**Hand-over note, visit to a builder of clay-pipe works**

The customer builds complete lines for clay-pipe works. Pipes are still lifted by hand from drying tables to kiln cars, and the works can't find people for it. They want a floor-standing six-axis robot arm on its own pedestal, with a pipe gripper. The control cabinet is a separate job. With the customer's other lines, we would make 1,500 a year.

- **Load:** 210 kg at the tool flange, gripper included. Its centre may lie 240 mm beyond the flange and 270 mm off its axis.
- **Reach:** 2.7 m from the turning axis to the wrist centre. It must set down anywhere in the full circle round it.
- **Speed:** at least 100°/s on the three main axes and 150°/s on the wrist.
- **Repeatability:** ±0.2 mm.
- **Tool flange:** ISO 9409-1-125.
- **Pipe:** 310 mm barrel, 400 mm socket, 1,070 mm long, 45 kg. The grip must hold twice that weight, and must not open if the air (6 bar) fails.
- **Supply:** 400 V three-phase, 13.5 kVA.
- **Surroundings:** clay dust and hosed floors, three shifts. IP65, with the robot's foot at least 200 mm above the floor.
- **Space and mass:** the fixed parts must fit in a square of 1.3 m. At most 1,600 kg with pedestal and gripper. The works' truck must be able to lift the robot; its tines are 150 x 50 mm.
- **Service:** the works have fitters but no robot specialists. They want to exchange a robot within a shift and keep the taught positions.
- **Cost:** 35,000 euros to make, without the cabinet.

We machine, hob, grind, weld, cut sheet and paint in house. Foundries, forges, moulders, extruders, heat treaters and the usual drive and bearing suppliers deliver to us.

**Design reasoning**

**What 210 kg does at 2.7 m**

The load weighs 2.06 kN. Its centre lies 455 mm ahead of the wrist centre and 270 mm to the side, so 529 mm away. That puts 1.09 kN m on A5 and, with the hand bent, on A4. A6 sees 2.06 x 0.27 = 0.56 kN m.

For the reach I set A2 350 mm in front of A1, with a 1150 mm link arm and a forearm of 1200 mm along and 115 mm up: 350 + 1150 + 1205 = 2705 mm. A2 stops 5° short of level, which leaves 2701 mm. With A2 directly over A1, the links would have to be 350 mm longer. That adds 0.7 kN m of payload moment to A2 and blocks the middle of A1, where I want the cables.

Stretched out, the arm and its load weigh about 11.2 kN m on A2. Lifting that at 115°/s takes 22 kW, and the supply gives 13.5 kVA. So A2 needs a counterbalance. It must pull with about 27 kN when the link arm is upright and 38 kN when it is right out, over 246 mm. A coil spring of that rate (45 N/mm) would first need 600 mm of preload, which is longer than the space between the pivots. I choose an oil cylinder with two nitrogen accumulators. A 60 bore and a 40 rod leave 1571 mm², so 175 bar gives 27 kN. Right out, the lever is 195 mm and the cylinder takes 38 x 0.195 = 7.4 kN m. The drive keeps 3.8 kN m, or 7.6 kW at full speed. With the arm leaned right back and the forearm reaching forward, the weights nearly balance each other, and the drive has to hold the cylinder's pull instead, about 5 kN m.

**Axes and drives**

Cost favours few kinds of motor. One 32 N m motor serves A1 to A3 and one 12 N m motor serves the wrist, so we buy 4,500 of each a year. The reducers are bought cycloidal units with their own main bearings.

| Axis | Needs, kN m | Rated / peak, kN m | Speed |
|---|---|---|---|
| A1 | acceleration only | 6.1 / 12 | 123°/s |
| A2 | about 5 | 6.7 / 17 | 115°/s |
| A3 | about 4.7 | 4.9 / 12 | 112°/s |
| A4 | 1.09 | 1.3 / 2.6 | 179°/s |
| A5 | 1.09 | 1.3 / 2.6 | 172°/s |
| A6 | 0.56 | 0.8 / 1.6 | 219°/s |

A1 turns an estimated 3,300 kg m² when stretched out. Its peak torque could bring that to full speed in about 0.6 s, but the end of such a start would take 26 kW, so the real time is to be tested.

A3 is the tight one: 3.6 kN m from the load, about 0.9 from the wrist and 0.2 from the forearm. This decides two things. The forearm and the wrist's root housing are cast in aluminium A356-T6, not iron. The three wrist motors, 24 kg together, sit behind A3. At the wrist they would add 0.35 kN m and take A3 past its rating.

A1's motor drives a 17-tooth pinion and a 115-tooth wheel ahead of the reducer. The pair has 0.2 mm of backlash. Divided by the 38:1 that follows, this is 0.1 mm at the wrist centre. So the cost aim wins here: the teeth are hobbed to allow for their growth in hardening, and only seats and bores are ground.

A full circle needs more than 360° of travel. A fixed stop, with a cam and a post each 40 mm wide at about 300 mm radius, ends the travel at 172° each way. I let the post slide 76 mm each way between polyurethane buffers, and the stop moves out to about 187°. The control range is ±185°.

**The big castings**

Base, column and link arm are sand-cast ductile iron. At 1,500 a year the patterns pay, and one casting combines gear chamber, motor seats and stops that a weldment would need many plates for.

The link arm stands on one side of the column and forearm. A fork round both would need a second bearing at each joint, and the reducers' bearings already carry the arm. At its waist it is a closed box, 238 x 136 mm with 11 mm walls. The drive's peak and the counterbalance together put 24.4 kN m into the arm, about 50 MPa there. The harness runs inside the box.

**Three drives through the wrist**

Each rear motor turns a shaft with two universal joints, 770 mm between centres. A solid 19 mm rod would whirl at about 3900 rpm, and the motors reach 3970. A 35 x 2 tube whirls at 9600.

In the root housing three spur pairs turn three concentric shafts. The outer one drives A4's reducer. The A5 tube reaches A5's reducer through mitre gears. The A6 shaft inside it continues through mitre gears and a toothed belt to the flange. Most of A6's ratio, 89:1, lies behind the belt. Ahead of it, the belt would have to pull 25 kN; as laid out it pulls 280 N at rated torque and 710 N at peak. With 400 N of preload in each strand it goes slack only past 800 N.

Neck and fork are cast iron. Gears are 16MnCr5, turned, hobbed or milled, and case-hardened. The A5 tube and cross shafts are tempered 42CrMo4.

**Holding the pipe**

Two curved jaws, 640 mm high and lined with rubber, close round the barrel. An air cylinder pulls each with 2720 N on a lever of 82 mm, which presses the jaw on with 830 N. With friction of 0.8 the two hold 1330 N, three times the pipe's 440 N. A piloted check valve on each cylinder keeps the jaw shut if the air fails. Frame and jaws are welded from laser-cut S235 plate and sheet, with bent tube along the jaws' curved edges.

Wet clay dust can halve the friction, and 660 N is only 1.5 times the weight. So each jaw has a rest on top, a 3 mm strap 46 mm high with a rubber edge, 1 mm under the socket's shoulder. At twice the weight, 880 N, and without any friction, the 45° shoulder pushes each jaw out with 360 N, and the 830 N keep it shut. The 45° is my assumption, as the note doesn't give the shoulder's shape. At 65° from level the push would be 750 N, and much steeper the jaws would open. This means carrying every pipe socket up. The gripper comes in 10 mm low, rises and closes, and it sinks 10 mm again before it backs out.

**Pedestal, cables and sealing**

The pedestal is welded from plate and square tube, and its seat is faced afterwards at 270 mm. Its feet span 1120 mm. Four bolted plates on the base take the truck's tines in openings of 168 x 68 mm.

Motor and resolver cables, air and earth leave a sealed box at the base's rear. They rise through a 90 mm tube in A1, and those for the arm are clamped on each side of A1, A2 and A3. The bundle twists in A1 and hangs in a free bow across A2 and A3. The gripper's hoses pay out of a coil for A4, and a rotary distributor takes the air across A6.

**Assembly and exchange**

1. Screw A1's reducer under the column, and its carrier to the base from below. Set the base on the pedestal's two pins and bolt it down.
2. Screw both reducers into the link arm, and the arm to the column through the still empty motor cup. The forearm follows, screwed through the elbow opening, which a cover then closes.
3. Fit the main motors. Build the wrist on the bench and screw it on complete.
4. Push in the wrist motors with their shafts. A covered hand hole lets the fitter guide the joints onto the pinions.
5. Pin the counterbalance on without pressure, then fill it. Fit box and harness, fill with oil, and master each axis on its gauge.

The pins and the gauges are meant to bring an exchanged robot back to its old positions.

**Check against the brief**

The power limit and the speed limit near the end stops are settings of the cabinet, and the robot doesn't run before they are in.

- Reach: met, 2701 mm.
- Load: 210 kg is within the ratings of A2, A4, A5 and A6 by calculation. For A3 it isn't shown, with only about 4 % in hand, on estimated masses: forearm and wrist must be worked out from the drawn parts, and lightened if they take A3 past 4.9 kN m; then to be tested.
- Full circle: met, 370°.
- Speed: met in single moves clear of the end stops, 112°/s on the slowest main axis and 172°/s on the slowest wrist axis. Near the stops the cabinet's speed limit goes below these figures, and how far out it starts is open until the brakes are tested. Whether the main motors, 6 kW in continuous duty, stay cool over three shifts is to be tested.
- Repeatability of ±0.2 mm: to be tested.
- Three shifts: the life of reducers, bearings and belt isn't worked out yet; that needs the customer's working cycle.
- Flange: met, eleven M10 threads on a 125 mm circle and an 80 mm centre bore.
- Grip: met by calculation for upright pipes with the socket up, which the rests carry at twice the weight even without friction; to be tested on wet, dusty pipes. Missed for such pipes with the socket down: there the jaws hold only 1.5 times the weight, and a grip for them would still have to be worked out. The customer must say how pipes stand on the tables and kiln cars and how steep the socket's shoulder is, and the gripper isn't released before that.
- Air failure: check valves fitted; to be tested.
- 13.5 kVA: enough for A2 alone at full speed with the arm stretched out, 7.6 kW. Leaned right back it takes 10 kW before losses, so that pose is to be tested, as are a hard start of A1 and all axes moving together. Unlimited, these last two miss: A1 takes 26 kW, and A2 and A3 lifting together 7.6 + 9.2 = 16.8 kW. So I set the cabinet a cap of 13.5 kVA on the drives' joint draw, which makes such moves slower. A2 and A3 lifting together at 100°/s would take 14.8 kW, so there the speed is missed; the customer must say whether that will do or a larger supply can be had.
- IP65: to be tested.
- Foot height: met, 270 mm.
- Floor space: met, feet 1120 mm square and cables dropping about 580 mm from A1.
- Mass: met at 1390 kg, of which pedestal and gripper are estimates.
- Tines: 150 x 50 mm go into the 168 x 68 mm openings, with A1 near its zero, so that the stop cam points between them. The plates' strength and the robot's balance on the tines must still be worked out, and the customer must give the truck's capacity.
- Exchange within a shift, positions kept: to be tested.
- Cost: not costed. Shared motors, unground teeth and welded S235 serve it. Bought parts and our own hours must be added up against the 35,000 euros before release.

Weak spots:

- The end stops are laid out for peak torque and a run at set-up speed. After a crash at full speed they are replaced. But one that breaks lets the loaded arm run on, and stronger ones won't do: to stop A1's 7.6 kJ in the 7° between 180° and its stop takes 62 kN m, five times its peak torque. So I require of the cabinet a safety-rated speed limit near every stop, low enough that an axis caught by its brake alone arrives at set-up speed or less. Where it has to start must come from a test of each brake, before the first run.
- On A3, 12 kN m at 194 mm puts 62 kN on a buffer. I estimate 143 MPa at the root of its lug, against a yield point of 165. But with the link arm leaned right back and the forearm forward, the weights press the same way with nearly 4.7 kN m. That makes about 86 kN and 199 MPa, so the lug would yield: it must be made stronger before release, and then tested.
- A1's peak torque reaches A2's bearings as a tilting moment, which the reducer's supplier must confirm.

design.py (build123d, millimetres) builds the pieces and their assembly, and ends with product, the parts list, where each made piece names the folder of its shop programs. Part 1 of 6:

FILE: design.py
"""Six-axis industrial robot, 210 kg at 2.7 m, on a welded pedestal, with a pipe gripper."""

import math
from collections import namedtuple
from functools import cache
from types import SimpleNamespace as Sizes

from build123d import *


# ---------------------------------------------------------------- axes
PEDESTAL_H = 270
SHOULDER_X, SHOULDER_Z = 350, 645  # A2 from A1 and from the mounting face
LINK_L = 1150  # A2 to A3
FOREARM_L, FOREARM_RISE = 1200, 115  # A3 to the wrist centre
HAND_L = 215  # wrist centre to the tool flange
POSE = {"A1": 99.5, "A2": -34, "A3": 81, "A4": -35.5, "A5": -53, "A6": 23}
RANGE = {"A1": (-185, 185), "A2": (-140, -5), "A3": (-120, 155), "A4": (-350, 350), "A5": (-125, 125), "A6": (-350, 350)}
OVERRUN = 1.5  # from the end of the range of A2 or A3 to its buffer
MASTERING = {"A1": -20, "A2": -120, "A3": 110}  # where each gauge stands over its notch; the wrist axes at 0

# ---------------------------------------------------------------- fits and threads
STOCK = 3  # machining stock on castings
DRAFT = 2  # on the flanks of castings
LEAD = 0.5  # lead-in chamfer
PRESS = 0.04  # interference on the diameter
FIT = 0.024  # on a shaft under a keyed hub
K5 = 0.01  # on a shaft under a ball bearing
N7 = 0.012  # off a bore round a ball bearing
N6, R6 = 0.018, 0.036  # off a bore in steel and in aluminium round a drawn cup, which takes its size from it
H6 = 0.006  # off a needle track
SLIP = 0.04  # clearance on the diameter, off the shaft
MILLED = 0.03  # on a large milled seat, the middle of H7: these seats set the centres of the gears
PITCH = {3: 0.5, 4: 0.7, 5: 0.8, 6: 1, 8: 1.25, 10: 1.5, 12: 1.75, 16: 2, 24: 3}
CLEAR = {3: 3.4, 4: 4.5, 5: 5.5, 6: 6.6, 8: 9, 10: 11, 12: 13.5, 16: 17.5, 24: 25}
HEAD = {3: (5.5, 2.5), 4: (7, 3), 5: (8.5, 4), 6: (10, 5), 8: (13, 6), 10: (16, 8), 12: (18, 10), 16: (24, 14)}  # ISO 4762: head, key


def around(count, first=0.0):
    return tuple(first + 360 * k / count for k in range(count))


def grouped(count, first, *offsets):
    return tuple(a + o for a in around(count, first) for o in offsets)


Bolts = namedtuple("Bolts", "m circle angles")
Gear = namedtuple("Gear", "module teeth")
Key = namedtuple("Key", "w h length sunk")  # DIN 6885 A; sunk: depth of the seat in the shaft
Bearing = namedtuple("Bearing", "name bore od w")
ORing = namedtuple("ORing", "bore cord")
Circlip = namedtuple("Circlip", "groove t wide")  # wide: across the ring; negative in a bore

# ---------------------------------------------------------------- bought drive units
# Cycloidal reducers: z runs from the carrier's face into the unit; flange: its two faces; cranks: sun and crank gear; sunk: of the dowels, in the link
REDUCER = {
    "A1": Sizes(od=484, pilot=420, body=420, nose=420, out=380, length=132, flange=(40, 120), spigot=12, bore=100, pins=40, cranks=(Gear(2.5, 50), Gear(2.5, 46)),
                case=Bolts(12, 456, around(24, 7.5)), carrier=Bolts(16, 270, grouped(3, 60, -30, -15, 0, 15, 30)), through=False, dowels=Bolts(16, 270, (15, 225)), sunk=18),
    "A2": Sizes(od=396, pilot=352, body=336, nose=346, out=290, length=170, flange=(25, 60), spigot=20, bore=60, pins=60, cranks=(Gear(1.75, 17), Gear(1.75, 76)),
                case=Bolts(10, 374, around(24, 7.5)), carrier=Bolts(16, 250, grouped(4, 0, -21, -7, 7, 21)), through=False, dowels=Bolts(16, 250, (34, 236)), sunk=18),
    "A3": Sizes(od=326, pilot=284, body=270, nose=268, out=236, length=135, flange=(22, 50), spigot=20, bore=44, pins=60, cranks=(Gear(1.5, 17), Gear(1.5, 70)),
                case=Bolts(10, 306, around(24, 7.5)), carrier=Bolts(16, 196, grouped(3, 60, -15, 0, 15)), through=True, dowels=Bolts(16, 196, (30, 210)), sunk=24),
    "A4": Sizes(od=236, pilot=184, body=184, nose=192, out=160, length=73, flange=(30, 65), spigot=8, bore=60, pins=74, cranks=None,
                case=Bolts(10, 212, around(16, 11.25)), carrier=Bolts(10, 142, around(12, 15)), through=False, dowels=Bolts(8, 142, (0, 150)), sunk=10),
    "A5": Sizes(od=200, pilot=160, body=160, nose=160, out=132, length=66, flange=(42, 60), spigot=6, bore=42, pins=80, cranks=None,
                case=Bolts(8, 180, around(12, 15)), carrier=Bolts(8, 110, around(12, 15)), through=True, dowels=Bolts(8, 108, (0, 150)), sunk=10),
    "A6": Sizes(od=200, pilot=160, body=160, nose=164, out=130, length=51, flange=(17, 35), spigot=16, bore=30, pins=90, cranks=None,
                case=Bolts(8, 181, around(12, 15)), carrier=Bolts(10, 104, around(12, 15)), through=False, dowels=Bolts(8, 94, (0, 150)), sunk=6),
}
A5_SPIGOT = 5  # on the A5 carrier: it centres the reducer in the neck's side bore
SPLINE_15, SPLINE_19, SPLINE_30, SPLINE_32 = Gear(0.5, 27), Gear(0.8, 22), Gear(1, 28), Gear(0.8, 38)  # involute, flank-centred
SPLINE_PLAY = 0.03
PRESSURE_ANGLE = 20  # of gears and splines
RUN_OUT = {0.5: 6.5, 0.8: 8}  # the neck that the hob needs behind a spline, by module
# Servomotors: z = 0 at the flange, the shaft toward +z, the connectors toward +x
MAIN_MOTOR = Sizes(size=192, length=310, plate=16, pilot=180, shaft=32, reach=50, bolts=Bolts(12, 215, around(4, 45)), key=None, plug=30)
WRIST_MOTOR = Sizes(size=116, length=225, plate=11, pilot=110, shaft=19, reach=40, bolts=Bolts(8, 130, around(4, 45)), key=Key(6, 6, 20, 3.5), plug=23)
MOTOR_SPIGOT = 4
MAIN_SHAFT = Sizes(pilot=20, m=8, tapped=20)  # a main motor's shaft is plain up to pilot and then splined, with a thread in its end
B6001, B6004 = Bearing("6001", 12, 28, 8), Bearing("6004", 20, 42, 12)
B6007, B6907, B6911 = Bearing("6007", 35, 62, 14), Bearing("6907", 35, 55, 10), Bearing("6911", 55, 80, 13)
TAPER, TAPER_RINGS = Bearing("30302", 15, 42, 14.25), Sizes(cone=13, cup=11, rib=27.5, track=33.3, angle=10.75)  # track: the cup's smallest bore
NEEDLE, ROOT_NEEDLE = Bearing("HK1816", 18, 24, 16), Bearing("HK2516", 25, 32, 16)
SEAL_18, SEAL_20, CROSS_SEAL = Bearing("18", 18, 24, 3), Bearing("20", 20, 42, 7), Bearing("25", 25, 42, 7)
SEAL_35, SEAL_40, SEAL_50, SEAL_100 = Bearing("35", 35, 58, 10), Bearing("40", 40, 52, 7), Bearing("50", 50, 72, 8), Bearing("100", 100, 120, 12)
SHIM_15, SHIM_32, END_WASHER = Bearing("15", 15, 21, 1), Bearing("32", 32, 45, 1.5), Bearing("M6", 6.4, 17, 3)  # DIN 988, DIN 7349
COPPER_RING = Bearing("8", 8.2, 11.9, 1)  # DIN 7603
PLUG = Sizes(m=16, pitch=1.5, length=10, head=21, high=4)  # DIN 908 oil plug
FLUSH_PLUG = Sizes(m=12, pitch=1.5, length=10)  # DIN 906 oil plug
FACE_RINGS = {"A2": ORing(70, 3), "A3": ORing(220, 3), "A4": ORing(80, 3), "A5": ORing(123, 2), "A6": ORing(50, 3)}  # under each carrier
FACE_GROOVE = {2: (3, 1.5), 3: (4, 2.3)}  # width and depth for a cord: 23 to 25 % squeeze
PISTON_RING, COVER_RING = ORing(26.5, 2), ORing(256, 2)  # in radial grooves, 20 % squeeze
SHAFT_CLIP, BORE_CLIP, COVER_CLIP = Circlip(33, 1.5, 3.9), Circlip(44.5, 1.75, -4.1), Circlip(264, 2, -7)  # DIN 471 35, DIN 472 42, and a light one for a 260 bore
MITRE_CLIP, PINION_CLIP = Circlip(30.3, 1.5, 3.6), Circlip(19, 1.2, 2.6)  # DIN 471 32 and 20
CLIP_LUGS = Sizes(size=4, gap=3.6, hole=2)  # for the pliers, on the 20
# The end stops bear their drive's peak torque and a run onto them at set-up speed; after a crash at full speed they are replaced.
BUFFER = Sizes(d=50, high=25, m=10, stud=12)  # polyurethane: 39 MPa under A2's peak torque
WRIST_BUFFER = Sizes(d=25, length=20, angle=125.8, x=-125, y=20, z=48)  # at this angle of A5 its face meets the neck at x, y, z
CARTRIDGE = Sizes(m=10, pitch=1, stud=8, d=18, high=16, short=20, long=38, nose=8, feeler=(3, 6), gap=2)  # mastering gauge; short, long: from its seat to the tip of its feeler
NOTCH = Sizes(d=10, length=12, deep=1.5)  # the pin with the V into which the feeler is pushed
HOLDER_T = 12  # of the plates that carry a gauge over to the next link
HOLDER_DOWEL = Sizes(d=6, length=20, sunk=10)  # two fix each such plate on the wrist
DOWEL_SLEEVE = Sizes(d=16, bore=13, length=12, sunk=7.5)  # that of A1 is fixed by two of these, round its screws

# ---------------------------------------------------------------- base: z = 0 on the pedestal, +x its front
BASE = Sizes(d=820, flange=30, skirt=345, neck=205, shoulder=192, top=225, deck=34, wall=14, way=150, rim=5,
             bolts=Bolts(24, 750, (35, 80, 100, 145, 215, 260, 280, 325)), pins=Bolts(20, 750, (90, 270)))
BASE_PIN = Sizes(high=22, shank=12, sunk=12, land=4.5)  # DIN 6321: one round, one flattened
BASE_WINDOW = ((84, 172, 10), (146, 172, 24), (168, 96, 10), (106, 96, 24))  # x, z, corner radius
TOWER = Sizes(back=-350, half=162, top=218, roof=176, door=(170, 100), door_z=110, screws=((-140, 54), (140, 54), (-140, 186), (140, 186)), earth=((92, 140), (-92, 140)), clamp=(-250, 178))
FORK_LUG = Sizes(face=215, thick=36, reach=312, top=160, bolts=((282, 84), (246, 130)))  # bolts: y, z
DOG = Sizes(x=-295, travel=76, foot=(56, 70), foot_h=20, post=(36, 40), post_h=46, corner=9, pad=30, cover=(102, 310, 15), screws=tuple((x, 56 * k - 28) for x in (-40, 40) for k in range(-2, 4)))
A1_GAUGE = Sizes(r=262, angle=60, post=32)  # angle: on the column
CASE_DOWELS = Bolts(8, REDUCER["A1"].case.circle, (A1_GAUGE.angle, 225))  # clock the A1 reducer's case, which carries the gauge, on the column

# ---------------------------------------------------------------- column: z = 0 on the pedestal, +x toward the arm
FOOT_Z = BASE.top + REDUCER["A1"].flange[1]
COLUMN = Sizes(foot=242, top=440, roof=404, face=-30, rim=5, floor=8, cheek=(-20, 122), cup=174, seat=160, barrel=205, motor_z=464)
COLUMN_POCKET = ((141, 463, 20), (226, 461, 18), (SHOULDER_X, SHOULDER_Z, -202), (146, 556, 11))  # lightens the cheek, and leaves its lower rim solid: x, z, radius
A1_PINION, A1_WHEEL = Gear(2.5, 17), Gear(2.5, 115)
A1_MOTOR_X = -A1_PINION.module * (A1_PINION.teeth + A1_WHEEL.teeth) / 2
# The wing that carries the counterbalance: x, y from, y to, z from, z to; it stands clear of the motor seat's cutter
WING = ((-440, -194, -150, 562, 640), (-350, -184, -144, 492, 654), (-260, -174, -138, 432, 664), (-160, -170, -134, 392, 678),
        (-50, -160, -124, 384, 696), (45, -92, -52, 384, 722), (130, -40, 2, 384, 762), (220, -14, 30, 420, 790))
PIVOT = Sizes(x=-425, z=600, face=-248, boss=50, d=35, depth=70, screw=120)
WING_PAD = Sizes(edge=((-342, 481, 42), (-384, 516, -8), (-391, 491, 16), (-372, 446, -26), (-327, 449, 16), (-301, 450, -8)), y=(-150, -194))  # edge: x, z, radius
STOP_R = 225  # radius about A2 on which the buffers meet the horns
HORN = ((210, 57.5, 10), (240, 57.5, 10), (196, 118, 20))  # out from A2, across from the middle of the link arm's lug at the stop, radius
HORN_Y, HORN_BACK = -87, 40

# ---------------------------------------------------------------- link arm: origin on A2, +x toward A3
LINK = Sizes(part=-215, outer=-320, wall=11, hub=203, hub_end=-224, head=167, head_end=-325, mouth=-80, bevel=34, recess=260, floor=-284, way=(LINK_L - 182, 34))
# x, half width, inner side
LINK_ROWS = ((-80, 166, -112), (70, 176, -112), (220, 161, -118), (370, 141, -136), (520, 127, -160), (670, 119, -184), (820, 123, -200), (970, 142, -203), (1120, 159, -203))
LINK_RIB = Sizes(start=95, end=800, half=40, high=13, pad=80, bosses=((390, 78), (390, -78), (540, 65), (540, -65)))
EAR = Sizes(x=20, z=205, r=50, slot=(-288, -248), room=4, mouth=76, inner=-205, d=PIVOT.d, collar=45, depth=26, screw=100)  # slot: the faces of the rod end's ball; mouth: its width where the bellows comes in
STOP_LUG = Sizes(angle=-155, y=-70, half=30)  # angle from +x toward +z
HUB_LUG = Sizes(angle=58, r=232, face=-100)
ELBOW_LUG = Sizes(r=194, edge=((176, -13, 9), (212, -23, 9), (212, 23, 9), (176, 13, 9)), end=-150)  # edge: out from A3, across, radius
ELBOW_BUSH = Sizes(bore=54, od=66, below=10, above=14, tab=5, screws=((-48, 16), (-48, -16)))  # holds the harness where it leaves the recess
PIN_SCREW = Sizes(m=12, engaged=18, tapped=22, way=20)  # through each pin of the counterbalance: it clamps the rod end's ball on the casting
PIN_PLATE = Sizes(size=(86, 48, 16), t=6, angle=-79, screws=((-33, 0), (33, 0)))  # keeps the front pin and its screw in
CYLINDER_Y = sum(EAR.slot) / 2

# ---------------------------------------------------------------- forearm: origin on A3, +x toward the wrist
ARM = Sizes(back=-124, plate=24, front=750, wall=10, face=-145, rim=5, boss=-96, barrel=138, motor_y=190, mouth=176)
# x, y from, y to, z from, z to, fullness
ARM_ROWS = ((-108, -140, 208, 62, 196, 5), (-1, -138, 196, 40, 205, 4.4), (106, -134, 176, 16, 212, 3.5), (213, -126, 154, 3, 217, 2.9), (320, -119, 138, 0, 221, 2.5),
            (427, -116, 126, 0, 225, 2.3), (534, -117, 120, -1, 230, 2.1), (641, -119, 119, -4, 234, 2), (748, -119, 119, -4, 234, 2))
WRIST_MOTORS = {"A4": (-84, 128), "A5": (34, 128), "A6": (152, 128)}  # y, z
ARM_PADS = ((-70, 222), (290, 240))  # load pads: x, top
ARM_LUGS = ((((408, 92, 11), (458, 92, 11)), 126), (((620, 216, 12), (642, 216, 12)), 72))  # the fixture grips the casting by them: circles (x, z, radius), height from the parting
ARM_CLAMP_X = 310
ARM_STOP = Sizes(angles=(-10, 45), half=22, y=-168, end=-191, back=16, notch=-3, rib=194, hollow=36, floor=75)  # rib: how far out from A3 the rib between the lugs reaches; floor: of its pocket
STOP_POCKET = ((132, -8, 12), (150, -17, 19), (148, 0, 14))  # between that rib and the A3 seat: out from A3, across, radius
HAND_HOLE = Sizes(x=630, y=122, d=96, boss=150, t=6, ring=ORing(106, 3), bolts=Bolts(6, 130, around(4, 45)))  # to guide the connecting shafts onto the pinions

# ---------------------------------------------------------------- wrist: origin at the wrist centre, +x toward the flange
ROOT = Sizes(back=ARM.front - FOREARM_L, spigot=4, floor=-410, front=-340, d=238)
NECK_X = ROOT.front + REDUCER["A4"].flange[1]
NECK = Sizes(flange=176, thick=20, rim=4, hub=66, half=70, room=45, way=48, passage=64, seats=36, seal=18, side=90, bearing=-62)  # seats, seal: from the flange
NECK_ROWS = ((-262, 59, 59, 2), (-212, 59, 55, 2.3), (-162, 61, 49, 2.8), (-112, 63, 48, 3.2), (-62, 64, 52, 3.6), (-12, 65, 58, 4))  # x, half width, half height, fullness
# A6 pulls on the belt with 280 N at its rated torque, and with 710 N at its peak and 80 % efficiency; a strand goes slack only past twice the preload.
BELT = Sizes(pitch=5, teeth=86, w=25, land=0.57, back=1.3, preload=400)  # preload: N in each strand
PULLEY = Sizes(teeth=40, w=28, flange=70, y=88.5, hub=24, recess=(20, 10))  # y: from the wrist's middle
CROSS_X = 112  # the second cross shaft: the belt goes on with 6 of slack
IDLER = Sizes(x=47, z=35.7, throw=3, d=40, w=27, hub=24, high=18)  # turned on its screw, it takes up 4 to 8.5 of the belt's length
FORK = Sizes(gap=75, half=112, ring=112, front=162, drum=103, pocket=-88, bridge=34)
OVAL = ((-12, 0, 80), (96, 0, 62))  # x, z, radius
OVAL_POCKET = ((0, 0, 48), (CROSS_X, 0, 35.5), (76, 55, -10), (IDLER.x, IDLER.z, IDLER.d / 2 + IDLER.throw + 1))
OVAL_SCREWS = tuple((x, s * z) for x, z in ((-66, 39), (0, 66), (72, 54), (136, 34)) for s in (1, -1))
ROOT_GEARS = {"A4": (Gear(1.5, 29), Gear(1.5, 51)), "A5": (Gear(1.5, 30), Gear(1.5, 50)), "A6": (Gear(1.5, 36), Gear(1.5, 44))}  # pinion, wheel: the motors stay under 4000 rpm
ROOT_R = sum(gear.module * gear.teeth for gear in ROOT_GEARS["A4"]) / 2
ROOT_STAGE = {"A4": (180, -368), "A5": (90, -387), "A6": (0, -406)}  # the pinion's angle from +y toward +z, the wheel's rear face
GEAR_W = 16
# Each pinion runs in a needle bearing right behind its teeth and in a ball bearing that locates it: at rated torque they carry 710 and 360 N at most.
ROOT_BOSS = Sizes(r=26, ball=-430, way=27, clear=81)  # ball: the ball bearing's shoulder; clear: the room of the wheels
TRUNNION = Sizes(d=55, inner=30, collar=62, collar_w=4, shoulder=36)  # shoulder: the bore between its two cups
A4_HOLDER = Sizes(y=120, gauge=-267, screws=(-361, -383), dowels=(-348, -396), half=12)
A5_GAUGE = Sizes(x=-124, y=90, lug=12)
STAY = Sizes(screws=((143, 12), (143, -12)), dowels=((140, 25), (140, -25)), end=238, half=21, gauge=202)  # holds the swivel's ring and the A6 gauge

# ---------------------------------------------------------------- drive train
KEY_6, KEY_8 = WRIST_MOTOR.key, Key(8, 7, 14, 4)
SOCKET = Sizes(d=SEAL_50.bore, start=6, bottom=54, end=58, screw=88, way=14)  # the main pinions' end on the motor shaft, from the motor's flange; screw: the seat of the axial one
PINION_TEETH = {"A1": (A1_PINION, 71, 97), "A2": (REDUCER["A2"].cranks[0], 180, 206), "A3": (REDUCER["A3"].cranks[0], 447, 468)}
CENTRE_WHEEL = Sizes(z=143, w=24, web=13, bore=116, bolts=Bolts(8, 144, around(6)))
CABLE_TUBE = Sizes(bore=90, length=222)
LARGE_MITRE = Sizes(gear=Gear(3, 27), face=12, front=36, back=46, hub=50, end=54, spline=SPLINE_32, shim=SHIM_32, shaft=33)  # lengths from the apex; shaft: where that ends
SMALL_MITRE = Sizes(gear=Gear(3, 15), face=9, front=17, back=27, hub=25, end=32, spline=SPLINE_15, shim=SHIM_15, shaft=17.5)
SHIM_LAND = (SHIM_32.bore - 0.1, 1.2)  # diameter, length: centres a large mitre gear's shim at its shoulder
WHEEL_BORE = {"A4": 54, "A5": 36}  # pressed on and keyed; the A6 wheel is splined
TUBE = Sizes(od=39, bore=20)
END_SCREW = Sizes(m=6, length=16, tapped=15)  # clamps a splined hub against its shoulder
# The teeth are hobbed thinner by what they grow in the quench, in place of being ground after it
# Of A1's 0.2 of backlash, the scatter of that growth takes 0.03 at most, the wheel's ovality 0.02 and the play of the pilots 0.05.
BACKLASH, MITRE_BACKLASH = 0.08, 0.04  # in modules, for a pair as hardened; the mitre gears' is set with their shims
YOKE = Sizes(d=40, bore=WRIST_MOTOR.shaft, shaft=15, length=42, ball=26.6, gap=20, ear=16, pin=8)  # DIN 808; lengths from the joint's centre
CARDAN_SPAN = 770
CARDAN_TUBE = Sizes(d=35, wall=2, start=50, spigot=20)  # it whirls at 9600 rpm; the motors reach 3970
PINION_TAIL = -484
TOOL_FLANGE = Sizes(d=160, thick=18, centre=80, deep=8, bolts=Bolts(10, 125, around(12)[1:]), dowel=10)  # ISO 9409-1-125-11-M10
OVAL_COVER_T, OVAL_COVER_R, ELBOW_COVER_T, CAP_FLANGE = 10, 5, 8, 8
OVAL_RECESS = 5  # in the cover, over the pulleys
OVAL_GASKET = Sizes(t=1, fitted=0.8)

# ---------------------------------------------------------------- counterbalance: x from the rear pivot toward the rod end
ROD_END = Sizes(d=80, w=30, length=65, shank=36, ball=54, ring=40, m=24, pitch=2, stud=30)
BARREL = Sizes(od=76, bore=60, start=77, end=398, m=64, thread=18)  # long enough for the 246 stroke of A2; bore and thread
HEAD_BLOCK = Sizes(start=380, end=430, gland=445, nose=456, nose_d=60, r=50, arm=(112, 24), gallery=414, way=406, port=104, valve=(-30, 70))
PISTON = Sizes(length=40, rod=40, rod_length=367, pilot=(30, 10), seal=(50, 7), guide=(57, 9.7), play=0.4, flats=(36, 14))
VENT = Sizes(m=8, pitch=1, stud=6, d=12, high=8, r=25)
PORT = Sizes(m=10, pitch=1, stud=8)  # of the pressure gauge and the burst disc
ACCUMULATOR = Sizes(d=124, length=172, m=18, pitch=1.5, stud=12)
WIPER = Bearing("40", PISTON.rod, 50, 5)
# From buffer to buffer of A2 the bellows is 87 to 339 long: shut it is 70, and its wall is 435 long. Its last folds are small, to clear the link's ears.
BELLOWS = Sizes(root=24, crests=(47, 47, 46, 45, 44, 43, 41, 38, 32, 27), wall=3, cuff=2, neck=28, grip=11, end=53, stretch=0.5, vent=4)  # neck: up to the first fold; end: from the rod end's eye
CLIP = Sizes(w=9, t=0.7)  # DIN 3017 worm-drive clips on its cuffs

# ---------------------------------------------------------------- base fittings and pedestal
BOX = Sizes(t=2, half=166, deep=122, z=(41, 331), lap=4, upper=((-140, 318), (140, 318)), sockets={"Air": (16, 220), "Data": (25, 275)})  # lap: of the lid; upper: its screws above the base; sockets: thread, height
LID_GASKET = Sizes(w=10, t=3, corner=2)  # the rim of the box squeezes it by a third
BONDED_SEAL = Bearing("M8", 8.7, 14, 1)
ENTRY = Sizes(size=(126, 102, 8), t=12, cutout=(88, 86, 20), screws=(56, 30), spread=1.4)  # seals each cable where it leaves the box for the base; spread: of the bundle
POWER = Sizes(z=118, cutout=(112, 35), flange=(140, 43, 4), housing=29, hood=(120, 43, 90), screws=(65, 16), module=14.7, inside=14,
              order=("A2", "A4", "A5", "A3", "A6", "A1"))  # rectangular connector, size 24 B; order: of its modules, from below
CLINCH_HOLE = 5.4  # for an M4 self-clinching nut
BOARD = Sizes(size=(200, 100), t=1.6, z=262, holes=tuple((x, y) for x in (-94, 0, 94) for y in (-44, 44)), lift=10, plugs=(-75, -47, -19, 19, 47, 75), corner=3, row=-36, inlet=(-60, 36))
HOOD = Sizes(inside=(208, 108), high=32, wall=3, corner=7, flange=(240, 126), gasket=3, gap=2, screws=(113, 38), socket=16, row=22, inlet=(0, -14))  # seals the board
POCKET_PLATE = Sizes(t=25, washer=6, edge=((268, 48, 14), (440, 128, 30), (466, 160, 20), (466, 262, 16), (266, 262, 16), (266, 172, 20), (224, 146, 12), (224, 112, 12)), window=(282, 450, 178, 246))
STOP_CAM = Sizes(t=20, screws=3, inner=213, boss=14.5, nose=(304, 6, 14), hollow=(285, 50, -29))  # screws: on each side; nose, hollow: x, y, radius
PEDESTAL = Sizes(top=(960, 1000, 25), opening=460, leg=(100, 6, 12), legs=(420, 440), foot=(320, 280, 12), feet=(400, 420), anchors=(130, 110), t=8, knee=130, gusset=(66, 200),
                 seat=(650, 830), skim=2, tooling=(340, 340))  # seat: the ring that is faced after welding

# ---------------------------------------------------------------- gripper: x from the tool flange, z along the pipe
SWIVEL = Sizes(d=204, high=40, core=176, ring=(1, 25), peg=12, inlets=(-20, -32), outlets=(40, 48, 56, 64))  # rotary air distributor; angles from +y toward +z
GRIP = Sizes(t=15, plate=(300, 250), z=-20, ribs=120, pivot=(125, -110), tie=(240, -175), pin=20, swing=14, screws=(30, 90, 150, 210, 270, 330))
PIPE = Sizes(x=395, d=310, wall=20, z=(-620, 450), socket=(400, 85))
SHELL = Sizes(t=3, lining=3, high=640, angles=(205, 335), hole=8, columns=11, rows=20, pitch=30, seam=(8, 20), rim=(25, 2))  # seam: the column of slots near its tip, and their length
REST = Sizes(high=46, w=12, grip=12, play=1)  # the strap on top of each jaw, for the socket's shoulder; w, grip: of its rubber edge; play: under the shoulder
AIR = Sizes(od=86, bore=80, rod=25, z=45, eye=20, barrel=(28, 170), ports=(60, 126))
VALVE = Sizes(body=(67, 35, 22), length=169, holes=((-11, -13), (11, -13)), outlets=11.25)
# The twin hose's reserve beside the forearm. 350 degrees of A4 take 490 at most: the bow at the wrist gives 100, and the coil 500 before it reaches the guide.
COIL = Sizes(x=155, seat=176, z=105, r=48, pitch=28, turns=4)  # seat: y of the clamp that anchors it
GUIDE = Sizes(x=-432, high=58, bore=30, wall=6, flare=25, back=12)  # the trumpet on the root housing through which the hose slides


# ================================================================ helpers
def on_x(x, y=0, z=0, way=1):
    """A frame whose z runs along x."""
    return Plane((x, y, z), x_dir=(0, 1, 0), z_dir=(way, 0, 0)).location


def on_y(y, x=0, z=0, way=1):
    """A frame whose z runs along y; with way -1 its x and y are the link's x and z."""
    return Plane((x, y, z), x_dir=(1, 0, 0), z_dir=(0, way, 0)).location


def on_z(z, x=0, y=0, way=1):
    return Plane((x, y, z), x_dir=(1, 0, 0), z_dir=(0, 0, way)).location


def polar(r, angle, x=0, y=0):
    return x + r * math.cos(math.radians(angle)), y + r * math.sin(math.radians(angle))


def circle_of(frame, bolts):
    return [frame * Pos(*polar(bolts.circle / 2, a)) for a in bolts.angles]


def outline(corners):
    """A face through corners (x, y) or (x, y, radius)."""
    ends, edges = [], []
    for k, corner in enumerate(corners):
        p = Vector(*corner[:2])
        if len(corner) == 2:
            ends.append((p, None, p))
            continue
        u, v = ((Vector(*corners[i % len(corners)][:2]) - p).normalized() for i in (k - 1, k + 1))
        half = math.acos(u.dot(v)) / 2
        run = corner[2] / math.tan(half)
        ends.append((p + u * run, p + (u + v).normalized() * corner[2] * (1 / math.sin(half) - 1), p + v * run))
    for (a, mid, b), following in zip(ends, ends[1:] + ends[:1]):
        if mid is not None:
            edges.append(Edge.make_three_point_arc(a, mid, b))
        if (following[0] - b).length > 1e-6:
            edges.append(Edge.make_line(b, following[0]))
    return Face(Wire(edges))


def wrapped(circles, grow=0.0):
    """A face whose edge runs anticlockwise round circles (x, y, radius), as a belt does; a negative radius is a hollow."""
    rounds = [(Vector(x, y), r + grow) for x, y, r in circles]
    normals = [(b - a).normalized().rotate(Axis.Z, -math.degrees(math.acos((r - s) / (b - a).length))) for (a, r), (b, s) in zip(rounds, rounds[1:] + rounds[:1])]
    edges = []
    for k, (centre, r) in enumerate(rounds):
        before, after, (ahead, s) = normals[k - 1], normals[k], rounds[(k + 1) % len(rounds)]
        turn = math.degrees(math.atan2(before.cross(after).Z, before.dot(after))) % math.copysign(360, r)
        edges.append(Edge.make_three_point_arc(centre + before * r, centre + before.rotate(Axis.Z, turn / 2) * r, centre + after * r))
        edges.append(Edge.make_line(centre + after * r, ahead + after * s))
    return Face(Wire(edges))


def rectangle(x0, x1, y0, y1):
    return outline([(x0, y0), (x1, y0), (x1, y1), (x0, y1)])


def corners(x0, x1, y0, y1, r):
    """The four circles of a rounded rectangle."""
    return ((x0 + r, y0 + r, r), (x1 - r, y0 + r, r), (x1 - r, y1 - r, r), (x0 + r, y1 - r, r))


def pad(circles, high, edge=0, draft=DRAFT):
    """A drafted boss on z = 0 with a rounded top edge."""
    boss = Solid.make_loft([wrapped(circles).outer_wire(), Pos(0, 0, high) * wrapped(circles, -abs(high) * math.tan(math.radians(draft))).outer_wire()], ruled=True)
    return boss.fillet(edge, boss.edges().group_by(Axis.Z)[-1 if high > 0 else 0]) if edge else boss


def slab(circles, below, above, edge=0, draft=DRAFT):
    """Two drafted bosses back to back, parted on z = 0."""
    return pad(circles, above, edge, draft) + pad(circles, -below, edge, draft)


def prism(face, z0, z1):
    return Solid.extrude(Pos(0, 0, z0) * face, (0, 0, z1 - z0))


def half_section(profile):
    return Plane.XZ * outline(profile)


def turned(profile):
    """A solid of revolution about z through (radius, z) or (radius, z, corner radius)."""
    return Solid.revolve(half_section(profile), 360, Axis.Z)


def rod(d, z0, z1):
    return Solid.make_cylinder(d / 2, abs(z1 - z0), Plane.XY.offset(min(z0, z1)))


def stepped(start, *steps, inside=False):
    """One side of a turned profile from z = start through steps (diameter, to z), with a lead-in on each outer corner."""
    way = -1 if inside else 1
    points, z, last = [], start, None
    for k, (d, end) in enumerate(steps):
        r, ahead = d / 2, steps[k + 1][0] / 2 if k + 1 < len(steps) else None
        first, second = (LEAD if other is None else max(0, min(LEAD, way * (r - other))) for other in (last, ahead))
        points += [(r - way * first, z), (r, z + first), (r, end - second), (r - way * second, end)] if d else [(0, z), (0, end)]
        z, last = end, r
    return [p for k, p in enumerate(points) if not k or math.dist(p, points[k - 1]) > 1e-6]


def sleeve(start, outside, inside=None):
    """A closed turned profile from outer and inner steps."""
    return stepped(start, *outside) + stepped(start, *(inside or [(0, outside[-1][1])]), inside=True)[::-1]


def oval_section(x, y0, y1, z0, z1, full):
    """A superellipse across x (fullness 2: an ellipse; 5: nearly square), whose halves lean in from the parting at y = 0."""
    mid, half, edges = (z0 + z1) / 2, (z1 - z0) / 2, []
    slope = math.tan(math.radians(DRAFT)) * min(1, 2 * (full - 2))
    for side in (y1, y0):
        points = []
        for k in range(13):
            c, s = polar(1, 15 * k)
            r = (abs(c) ** full + abs(s) ** full) ** (-1 / full)
            points.append(Vector(x, side * r * s, mid + (half - slope * abs(side) * r * s) * r * c))
        ways = [Vector(0, way * side, -slope * abs(side)) * (math.pi / 12) for way in (1, -1)]
        edges.append(Edge.make_spline(points, ways, parameters=list(range(13)), scale=False))
    return Wire(edges)


def blend(shape, radius):
    """Adds a shape to the part that is being built, with a fillet where they meet."""
    add(shape)
    fillet(edges(Select.NEW), radius)


# A machined feature. Its frame lies on the finished face, with z out of the metal.
Cut = namedtuple("Cut", "kind at d depth above pitch", defaults=(0, 0, 0))
SEATS, HOLES = ("face", "bore", "groove"), ("spot", "drill", "ream", "pin", "tap")


def faced(at, d, above=4 * STOCK):
    return [Cut("face", at, d, 0, above)]


def bored(at, d, depth, above=0):
    return [Cut("bore", at, d, depth, above)]


def recessed(at, pilot, depth):
    return bored(at, pilot + MILLED, depth)


def grooved(at, o_ring):
    """The groove of an O-ring in a face: d is its mean diameter, and pitch its width."""
    wide, deep = FACE_GROOVE[o_ring.cord]
    return [Cut("groove", at, sum(o_ring), deep, 0, wide)]


def drilled(places, d, depth, above=0):
    return [Cut("drill", at, d, depth, above) for at in places]


def reamed(places, d, depth):
    return [Cut("ream", at, d, depth) for at in places]


def pinned(places, d, depth):
    """Blind holes for pins, reamed right down to the drill's point."""
    return [Cut("pin", at, d, depth) for at in places]


def spotfaced(places, d, above=4 * STOCK):
    return [Cut("spot", at, d, 0, above) for at in places]


def tapped(places, m, depth, pitch=0):
    return [Cut("tap", at, m, depth, 0, pitch or PITCH[m]) for at in places]


def dowel_holes(axis, carrier):
    """In the link that a reducer's carrier is screwed to; carrier is that one's frame."""
    r = REDUCER[axis]
    return (pinned if r.dowels.m > 8 else reamed)(circle_of(carrier, r.dowels), r.dowels.m, r.sunk + 1)


def holder_holes(places):
    return reamed(places, HOLDER_DOWEL.d, HOLDER_DOWEL.sunk + 1)


def gauge_hole(seat, wall):
    return [*tapped([seat], CARTRIDGE.m, CARTRIDGE.stud + 2, CARTRIDGE.pitch), *drilled([seat], CARTRIDGE.m - CARTRIDGE.pitch, wall + 2)]


def notch_under(seat, reach):
    """The top of the notch pin under a gauge; the V runs along x."""
    return seat * Pos(0, 0, -reach - CARTRIDGE.gap)


def notch_hole(top, proud):
    return pinned([top * Pos(0, 0, -proud)], NOTCH.d, NOTCH.length - proud)


def pilot_hole(cut):
    """Diameter and full depth of the drilled hole under a feature."""
    if cut.kind == "tap":
        return round(cut.d - cut.pitch + 0.01, 1), cut.depth + 2 * cut.pitch
    return (round(cut.d - 0.3, 1), cut.depth + 1) if cut.kind == "ream" else (cut.d, cut.depth)


def cutter(cut, pointed=True):
    """The metal that a feature takes away."""
    r = cut.d / 2
    if cut.kind in ("face", "spot"):
        return cut.at * rod(cut.d, 0, cut.above)
    if cut.kind == "groove":
        return cut.at * (rod(cut.d + cut.pitch, -cut.depth, 0) - rod(cut.d - cut.pitch, -cut.depth, 0))
    if cut.kind == "bore":
        mouth = [(r, cut.above), (0, cut.above)] if cut.above else [(r, -LEAD), (r + LEAD, 0), (0, 0)]
        return cut.at * turned([(0, -cut.depth), (r, -cut.depth), *mouth])
    d, depth = pilot_hole(cut)
    step = [] if cut.kind in ("drill", "pin") else [(d / 2, -cut.depth), (r, -cut.depth)]
    point_angle = 118 if d > 20 or cut.kind == "pin" else 140
    point_length = d / 2 / math.tan(math.radians(point_angle / 2)) if pointed or cut.kind == "pin" else 0
    return cut.at * turned([(0, -depth - point_length), (d / 2, -depth), *step, (r, cut.above), (0, cut.above)])


def machine(cuts):
    """Takes features out of the part that is being built: faces and bores as listed, then holes."""
    for cut in cuts:
        if cut.kind in SEATS:
            add(cutter(cut), mode=Mode.SUBTRACT, clean=False)
    for kind in HOLES:
        if tools := [cutter(cut) for cut in cuts if cut.kind == kind]:
            add(tools, mode=Mode.SUBTRACT, clean=False)


def machine_link(cuts):
    for kinds in (SEATS, HOLES):
        add([cutter(cut, pointed=False) for cut in cuts if cut.kind in kinds], mode=Mode.SUBTRACT, clean=False)


# ================================================================ base
BASE_SEAT = on_z(BASE.top)
BASE_BOLTS = circle_of(on_z(BASE.flange - 2), BASE.bolts)
A1_CARRIER_SCREWS = circle_of(on_z(BASE.top - BASE.deck, way=-1), REDUCER["A1"].carrier)
FORK_SCREWS = [on_x(sx * FORK_LUG.face, sy * y, z, sx) for sx in (1, -1) for sy in (1, -1) for y, z in FORK_LUG.bolts]
BOX_SCREWS = [on_x(TOWER.back, y, z, -1) for y, z in TOWER.screws]
EARTH_SCREWS = [on_x(TOWER.back, y, z, -1) for y, z in TOWER.earth]
BASE_CLAMP = on_z(TOWER.clamp[1], TOWER.clamp[0], way=-1)
DOG_SCREWS = [on_z(TOWER.top, DOG.x + x, y) for x, y in DOG.screws]
DOG_REACH = DOG.travel + DOG.foot[1] / 2 + DOG.pad
DOG_POCKET = corners(DOG.x - DOG.foot[0] / 2 - 0.2, DOG.x + DOG.foot[0] / 2 + 0.2, -DOG_REACH, DOG_REACH, DOG.corner)
DOG_FLOOR = TOWER.top - DOG.foot_h - 0.3
A1_GAUGE_SEAT = Rot(0, 0, A1_GAUGE.angle) * on_z(BASE.top + REDUCER["A1"].flange[0], A1_GAUGE.r)
A1_NOTCH = Rot(0, 0, -MASTERING["A1"]) * notch_under(A1_GAUGE_SEAT, CARTRIDGE.short)
NOTCH_POST = A1_NOTCH * Pos(0, 0, -4)


@cache
def base_body():
    b, top = BASE, BASE.top + BASE.rim + STOCK
    with BuildPart() as body:
        revolve(half_section([(0, -STOCK), (b.d / 2, -STOCK), (b.d / 2 - 2, b.flange, 5), (b.skirt, b.flange, 12), (b.neck + 22, b.shoulder, 24), (b.neck, b.shoulder + 6, 8), (b.neck - 2, top), (0, top)]), Axis.Z)
        for sx in (1, -1):
            x0, x1 = sorted((sx * (FORK_LUG.face - FORK_LUG.thick), sx * (FORK_LUG.face + 2 * STOCK)))
            blend(on_z(b.flange - 5) * pad(corners(x0, x1, -FORK_LUG.reach, FORK_LUG.reach, 10), FORK_LUG.top - b.flange + 5, 4, 1.5), 4)
        add(on_z(b.flange - 5) * pad(corners(TOWER.back - STOCK - 5, -150, -TOWER.half - 5, TOWER.half + 5, 18), TOWER.top + STOCK - b.flange + 5, draft=1.5))
        blend(NOTCH_POST * turned([(0, -140), (A1_GAUGE.post / 2 + 6, -140), (A1_GAUGE.post / 2, 0, 4), (0, 0)]), 5)
    return body.part


@cache
def base_room():
    """The hollow under the deck, with its windows, the door to the connector box and the way up through A1."""
    b, under = BASE, BASE.top - BASE.deck - 2
    with BuildPart() as room:
        revolve(half_section([(0, -40), (b.skirt - b.wall, -40), (b.skirt - b.wall - 2, b.flange - 4, 20), (b.neck + 4, under, 14), (b.way / 2, under), (b.way / 2 - 3, b.top + 50), (0, b.top + 50)]), Axis.Z)
        add(on_x(-200, 0, TOWER.door_z, -1) * prism(wrapped(corners(-TOWER.door[0] / 2, TOWER.door[0] / 2, -TOWER.door[1] / 2, TOWER.door[1] / 2, 25)), 0, 200))
        add(on_z(b.flange + 6) * pad(corners(TOWER.back + 28, -150, b.wall + 2 - TOWER.half, TOWER.half - b.wall - 2, 14), TOWER.roof - b.flange - 6, 6, 1.5))
        for sx in (1, -1):
            add(on_y(0, way=-1) * prism(outline([(sx * x, z, r) for x, z, r in BASE_WINDOW]), -FORK_LUG.reach, FORK_LUG.reach))
    return room.part


@cache
def base_casting():
    return base_body() - base_room()


BASE_CUTS = [
    *faced(on_z(0, way=-1), BASE.d + 20), *reamed(circle_of(on_z(0, way=-1), BASE.pins), BASE.pins.m, BASE.flange + 3),
    *spotfaced(A1_CARRIER_SCREWS, 28), *drilled(A1_CARRIER_SCREWS, CLEAR[16], BASE.deck + 12),
    *faced(BASE_SEAT * Pos(0, 0, BASE.rim), 2 * BASE.neck + 4), *recessed(BASE_SEAT * Pos(0, 0, BASE.rim), REDUCER["A1"].out, BASE.rim),
    *spotfaced(BASE_BOLTS, 48), *drilled([at * on_z(2 - BASE.flange, way=-1) for at in BASE_BOLTS], CLEAR[24], BASE.flange + 3), *tapped(DOG_SCREWS, 10, 18), *tapped(BOX_SCREWS + EARTH_SCREWS, 8, 16),
    *spotfaced(FORK_SCREWS, 42, 12), *tapped(FORK_SCREWS, 16, 23), *spotfaced([BASE_CLAMP], 22), *tapped([BASE_CLAMP], 8, 12),
    *dowel_holes("A1", BASE_SEAT), *notch_hole(A1_NOTCH, 4),
]
DECK_HOLES = [on_z(BASE.top + BASE.rim + STOCK, *polar(100, a)) for a in around(6)]
FLANGE_HOLES = [on_z(BASE.flange, *polar(385, a)) for a in (58, 122, 238, 302)]
BASE_TOOLING = drilled(DECK_HOLES, 8.5, BASE.deck + 12) + tapped(FLANGE_HOLES, 10, BASE.flange + 7)  # they hold the casting on the mill
BASE_FLATS = [(on_z(TOWER.top), rectangle(-400, -BASE.neck - 3, -200, 200)), (on_x(TOWER.back, way=-1), rectangle(-200, 200, -260, -BASE.flange - 2))]


def make_base():
    with BuildPart() as base:
        add(base_casting())
        for frame, flat in BASE_FLATS:
            add(frame * prism(flat, 0, 4 * STOCK), mode=Mode.SUBTRACT)
        add(prism(wrapped(DOG_POCKET), DOG_FLOOR, TOWER.top), mode=Mode.SUBTRACT)
        machine_link(BASE_CUTS + BASE_TOOLING)
    return base.part


# ================================================================ rotating column
A2_SEAT = on_y(COLUMN.face, SHOULDER_X, SHOULDER_Z, -1)
A1_MOTOR_SEAT = on_z(COLUMN.motor_z, A1_MOTOR_X)
A2_MOTOR_SEAT = on_y(COLUMN.floor, SHOULDER_X, SHOULDER_Z)
A2_CARRIER_SCREWS = circle_of(A2_MOTOR_SEAT, REDUCER["A2"].carrier)
PIVOT_SEAT = on_y(PIVOT.face, PIVOT.x, PIVOT.z, -1)
TUBE_SEAT = on_z(COLUMN.roof, way=-1)
COLUMN_PLUGS = [on_z(COLUMN.top - 10, *polar(180, 76))]
COLUMN_VENT = on_z(COLUMN.top - 9, *polar(180, -80))  # lets the air out while A1 is filled
# One on the far side, and two on the foot that hold the harness down under the counterbalance
COLUMN_CLAMPS = [on_z(COLUMN.top - 11, *polar(196, 112)), on_y(11 - COLUMN.foot, 59, FOOT_Z + 18, -1) * Rot(0, 0, 18), Rot(0, 0, -60) * on_y(-COLUMN.foot, 0, FOOT_Z + 18, -1) * Rot(0, 0, -22)]
A2_GAUGE_ANGLE = STOP_LUG.angle - MASTERING["A2"]
A2_GAUGE_SEAT = on_y(0, *polar(STOP_R, A2_GAUGE_ANGLE, SHOULDER_X, SHOULDER_Z))


def horn(end, way):
    """The outline of the horn that stops A2 past one end of its range; way 1: it lies anticlockwise of the lug."""
    turn = STOP_LUG.angle - end + way * OVERRUN
    return [(*polar(math.hypot(u, v), turn + way * math.degrees(math.atan2(v, u)), SHOULDER_X, SHOULDER_Z), r) for u, v, r in HORN][::way]


@cache
def column_body():
    c, (near, far) = COLUMN, COLUMN.cheek
    horns = [horn(end, way) for end, way in zip(RANGE["A2"], (1, -1))]
    cheek = ((SHOULDER_X, SHOULDER_Z, c.barrel), (125, 410, 40), (170, 440, 82))
    boss, half = -c.face + c.rim + STOCK, MAIN_MOTOR.size / 2 + 4
    with BuildPart() as body:
        revolve(Rot(0, 0, 180) * half_section([(0, FOOT_Z - STOCK), (c.foot, FOOT_Z - STOCK), (c.foot, c.top - 12, 42), (0, c.top + 4)]), Axis.Z)
        blend(on_y(0, way=-1) * slab(cheek, far, -near, 14), 8)
        add(on_y(0, SHOULDER_X, SHOULDER_Z, -1) * turned([(0, 0), (c.seat + 4, 0), (c.seat, boss), (0, boss)]))
        add(Solid.make_loft([on_x(x) * outline([(y0, z0, 17), (y1, z0, 17), (y1, z1, 17), (y0, z1, 17)]).outer_wire() for x, y0, y1, z0, z1 in WING]))
        blend(PIVOT_SEAT * turned([(0, -106), (PIVOT.boss + 2, -106, 8), (PIVOT.boss, -42, 10), (36, -32, 8), (33, STOCK), (0, STOCK)]), 10)
        add(on_y(WING_PAD.y[0], way=-1) * pad(WING_PAD.edge, WING_PAD.y[0] - WING_PAD.y[1], 3))
        blend(on_y(0, way=-1) * slab(corners(A1_MOTOR_X - half, A1_MOTOR_X + half, c.roof + 12, c.motor_z + 2 * STOCK, 12), half, half, 6, 1.5), 6)
        add(on_y(0, way=-1) * slab(((SHOULDER_X, SHOULDER_Z, c.barrel - 30), *((x, z, r + 3) for x, z, r in horns[0][1:])), HORN_BACK, 14, 2))
        for edge in horns:
            add(on_y(0, way=-1) * pad(edge, -HORN_Y, 4))
        add(on_y(0, SHOULDER_X, SHOULDER_Z, -1) * Rot(0, 0, A2_GAUGE_ANGLE) * pad(((c.barrel - 30, 0, 34), (STOP_R, 0, 16)), 16, 3))
        add(A2_MOTOR_SEAT * turned([(0, STOCK), (c.cup, STOCK, 10), (c.cup + 6, far), (0, far)]), mode=Mode.SUBTRACT)
        add(on_y(far + 1, way=-1) * pad(COLUMN_POCKET, far - 6, 6), mode=Mode.SUBTRACT)
    return body.part


@cache
def column_room():
    """The A1 gear chamber, with the ways for the cable tube and the pinion."""
    r = REDUCER["A1"].pilot / 2 - STOCK
    with BuildPart() as room:
        revolve(half_section([(0, FOOT_Z - 60), (r, FOOT_Z - 50), (r, COLUMN.roof, 12), (0, COLUMN.roof)]), Axis.Z)
        add(Pos(A1_MOTOR_X + 6, 0, COLUMN.roof - 30) * pad(corners(-58, 58, -74, 74, 50), 56, 8))
        add(rod(SEAL_100.bore + 8, FOOT_Z, COLUMN.motor_z + 50))
        add(Pos(A1_MOTOR_X, 0) * rod(SEAL_50.bore + 10, FOOT_Z, COLUMN.motor_z + 50))
    return room.part


def pivot_core():
    return PIVOT_SEAT * rod(PIVOT.d - 2 * STOCK, STOCK - PIVOT.depth, 40)


@cache
def column_casting():
    return column_body() - column_room() - pivot_core()


def motor_seat(at, motor, depth):
    return [*recessed(at, motor.pilot, MOTOR_SPIGOT + 1), *tapped(circle_of(at, motor.bolts), motor.bolts.m, depth)]


def plug_seats(places, wall):
    return [*spotfaced(places, PLUG.head + 3, 16), *tapped(places, PLUG.m, PLUG.length + 3, PLUG.pitch), *drilled(places, 10, wall)]


def clamp_seats(places):
    return [*spotfaced(places, 22, 16), *tapped(places, 8, 12)]


def pin_thread(seat, pin):
    """For the screw through a pin of the counterbalance; seat is the face that the ball is clamped on."""
    return tapped([seat * Pos(0, 0, -pin.depth)], PIN_SCREW.m, PIN_SCREW.tapped)


def flush_plugs(places, wall):
    return [*tapped([at * Pos(0, 0, 2) for at in places], FLUSH_PLUG.m, FLUSH_PLUG.length + 6, FLUSH_PLUG.pitch), *drilled(places, 8, wall)]


SEAL_STEP = Pos(0, 0, -MOTOR_SPIGOT - 1)
COLUMN_FLAT = (A1_MOTOR_SEAT, rectangle(*2 * [-MAIN_MOTOR.size / 2 - 5, MAIN_MOTOR.size / 2 + 5]))
COLUMN_CUTS = [
    *faced(on_z(FOOT_Z, way=-1), 2 * COLUMN.foot + 4), *recessed(on_z(FOOT_Z, way=-1), REDUCER["A1"].pilot, REDUCER["A1"].spigot + 2),
    *tapped(circle_of(on_z(FOOT_Z, way=-1), REDUCER["A1"].case), 12, 24), *reamed([at * on_z(0, way=-1) for at in circle_of(on_z(FOOT_Z), CASE_DOWELS)], CASE_DOWELS.m, 11),
    *motor_seat(A1_MOTOR_SEAT, MAIN_MOTOR, 23), *bored(A1_MOTOR_SEAT * SEAL_STEP, SEAL_50.od, SEAL_50.w + 2),
    *bored(TUBE_SEAT, SEAL_100.od, SEAL_100.w),
    *faced(A2_SEAT * Pos(0, 0, COLUMN.rim), 2 * COLUMN.seat + 36), *recessed(A2_SEAT * Pos(0, 0, COLUMN.rim), REDUCER["A2"].out, COLUMN.rim), *grooved(A2_SEAT, FACE_RINGS["A2"]),
    *faced(PIVOT_SEAT, 80), *bored(PIVOT_SEAT, PIVOT.d, PIVOT.depth),
    *faced(A2_MOTOR_SEAT, 2 * COLUMN.seat - 20), *motor_seat(A2_MOTOR_SEAT, MAIN_MOTOR, 23), *bored(A2_MOTOR_SEAT * SEAL_STEP, SEAL_50.od, SEAL_50.w + 2),
    *bored(A2_MOTOR_SEAT * SEAL_STEP, REDUCER["A2"].bore, COLUMN.floor - COLUMN.face, 1), *drilled(A2_CARRIER_SCREWS, CLEAR[16], COLUMN.floor - COLUMN.face + 2),
    *plug_seats(COLUMN_PLUGS, 36), *clamp_seats(COLUMN_CLAMPS[:2]), *dowel_holes("A2", A2_SEAT),
]
COLUMN_JIG = [*pin_thread(PIVOT_SEAT, PIVOT), *gauge_hole(A2_GAUGE_SEAT, 16), *flush_plugs([COLUMN_VENT], 32), *tapped(COLUMN_CLAMPS[2:], 8, 12)]


def make_column():
    with BuildPart() as column:
        add(column_casting())
        add(COLUMN_FLAT[0] * prism(COLUMN_FLAT[1], 0, 4 * STOCK), mode=Mode.SUBTRACT)
        machine_link(COLUMN_CUTS + COLUMN_JIG)
    return column.part


# ================================================================ link arm
LINK_PARTING = on_y(LINK.part, way=-1)
LINK_FACE = on_y(LINK.outer, way=-1)
SHOULDER_SEAT = on_y(COLUMN.face - REDUCER["A2"].flange[1])
ELBOW_SEAT = on_y(ARM.face - REDUCER["A3"].flange[1], LINK_L)
EAR_SEAT = on_y(LINK.head_end + 2, EAR.x, EAR.z, -1)
BALL_SEAT = on_y(EAR.slot[1], EAR.x, EAR.z, -1)
PLATE_SEAT = EAR_SEAT * Rot(0, 0, PIN_PLATE.angle)
EAR_W = EAR.slot[1] - EAR_SEAT.position.Y
LINK_BUFFERS = [Rot(0, -STOP_LUG.angle, 0) * Pos(STOP_R, LINK.part, way * STOP_LUG.half) * Rot(-way * DRAFT, 0, 0) * on_z(0, 0, STOP_LUG.y - LINK.part, way) for way in (1, -1)]

A2_NOTCH = notch_under(on_y(0) * Rot(0, 0, -STOP_LUG.angle) * Pos(STOP_R, 0), CARTRIDGE.long)
A3_GAUGE_SEAT = LINK_PARTING * Pos(LINK_L, 0) * Rot(0, 0, ARM_STOP.notch - MASTERING["A3"]) * Pos(ELBOW_LUG.r, 0, 3)
BUSH_SEAT = LINK_FACE * Pos(LINK.way[0], 0)
LINK_CLAMP = on_y(LINK.hub_end - 6, LINK.mouth - 50, way=-1)
LINK_EARTH = LINK_CLAMP * Pos(-6, -64)


def link_section(x, half, inner, wall=0):
    """A flat outer face between two bevels, drafted flanks and a rounded inner side."""
    outer, inner, half, slope = LINK.outer + wall, inner - wall, half - wall, math.tan(math.radians(DRAFT))
    flank = [(outer, half - LINK.bevel + wall / 2, 14), (outer + 24 - wall / 2, half - 3, 14)]
    flank += [(inner, half, 6)] if wall else [(LINK.part, half), (inner, half - slope * (inner - LINK.part), 10)]
    return on_x(x) * outline(flank + [(y, -z, *r) for y, z, *r in flank[::-1]]).outer_wire()


def mouth_bosses():
    """For the harness clamp and the earth terminal."""
    return [at * turned([(0, -10), (24, -10), (14, 0, 2), (0, 0)]) for at in (LINK_CLAMP, LINK_EARTH * Pos(0, 0, 2))]


@cache
def link_body():
    k, rib = LINK, LINK_RIB
    shoulder, elbow = (k.part - seat.position.Y - STOCK for seat in (SHOULDER_SEAT, ELBOW_SEAT))
    with BuildPart() as body:
        add(Solid.make_loft([link_section(*row) for row in LINK_ROWS]))
        add(LINK_PARTING * Rot(0, 0, 180) * turned([(0, shoulder), (k.hub - 3, shoulder), (k.hub, 0), (k.hub - 1, k.part - k.hub_end, 6), (0, k.part - k.hub_end)]))
        blend(LINK_PARTING * Pos(LINK_L, 0) * turned([(0, elbow), (k.head - 1, elbow), (k.head, 0), (k.head - 4, k.part - k.head_end, 22), (0, k.part - k.head_end)]), 10)
        add(LINK_PARTING * slab(((EAR.x, EAR.z, EAR.r), (-42, 110, 30), (120, 110, 30)), EAR.inner - k.part, k.part - k.head_end, 7))
        blend(LINK_FACE * Pos(0, 0, -2) * pad(corners(rib.start, rib.end, -rib.half, rib.half, 22), rib.high + 2, 5, 40), 10)
        for x in (rib.start, rib.end):
            blend(LINK_FACE * Pos(0, 0, -3) * pad(((x, 24 - rib.pad, 24), (x, rib.pad - 24, 24)), rib.high + 7, 4, 20), 4)
        for x, z in rib.bosses:
            blend(LINK_FACE * Pos(x, z) * turned([(0, -6), (20, -6), (13, 12, 3), (0, 12)]), 4)
        add(LINK_PARTING * Rot(0, 0, STOP_LUG.angle) * slab(corners(k.hub - 20, STOP_R + 29, -STOP_LUG.half, STOP_LUG.half, 13), STOP_LUG.y + BUFFER.d / 2 - k.part, 7, 5))
        blend(LINK_PARTING * Rot(0, 0, HUB_LUG.angle) * slab(((170, 0, 32), (HUB_LUG.r, 0, 20)), HUB_LUG.face - k.part, 7, 6), 6)
        add(on_y(k.part, LINK_L) * Rot(0, 0, 180) * pad(ELBOW_LUG.edge, ELBOW_LUG.end - k.part, 4))
        add(A3_GAUGE_SEAT * Pos(0, 0, -3) * slab(((-45, 0, 32), (0, 0, 16)), 12, 3, 2))
        add([on_y(k.part, EAR.x) * pad(((0, -EAR.z, 20), (0, 15 - k.hub, 20)), 30, 4), *mouth_bosses()])
    return body.part


@cache
def link_room():
    """The cable way from the mouth at the shoulder to the recess at the elbow."""
    k = LINK
    rows = [(k.mouth - 150, LINK_ROWS[0][1] - 20, LINK_ROWS[0][2]), *LINK_ROWS]
    with BuildPart() as room:
        add(Solid.make_loft([link_section(*row, k.wall) for row in rows]))
        add(on_y(k.hub_end) * prism(wrapped(((-300, 0, k.hub - 8), (0, 0, k.hub - 8))), 0, 200), mode=Mode.SUBTRACT)
        add(on_y(0, LINK_L, way=-1) * rod(2 * k.head - 22, 0, 400), mode=Mode.SUBTRACT)
        add(mouth_bosses(), mode=Mode.SUBTRACT)
    return room.part
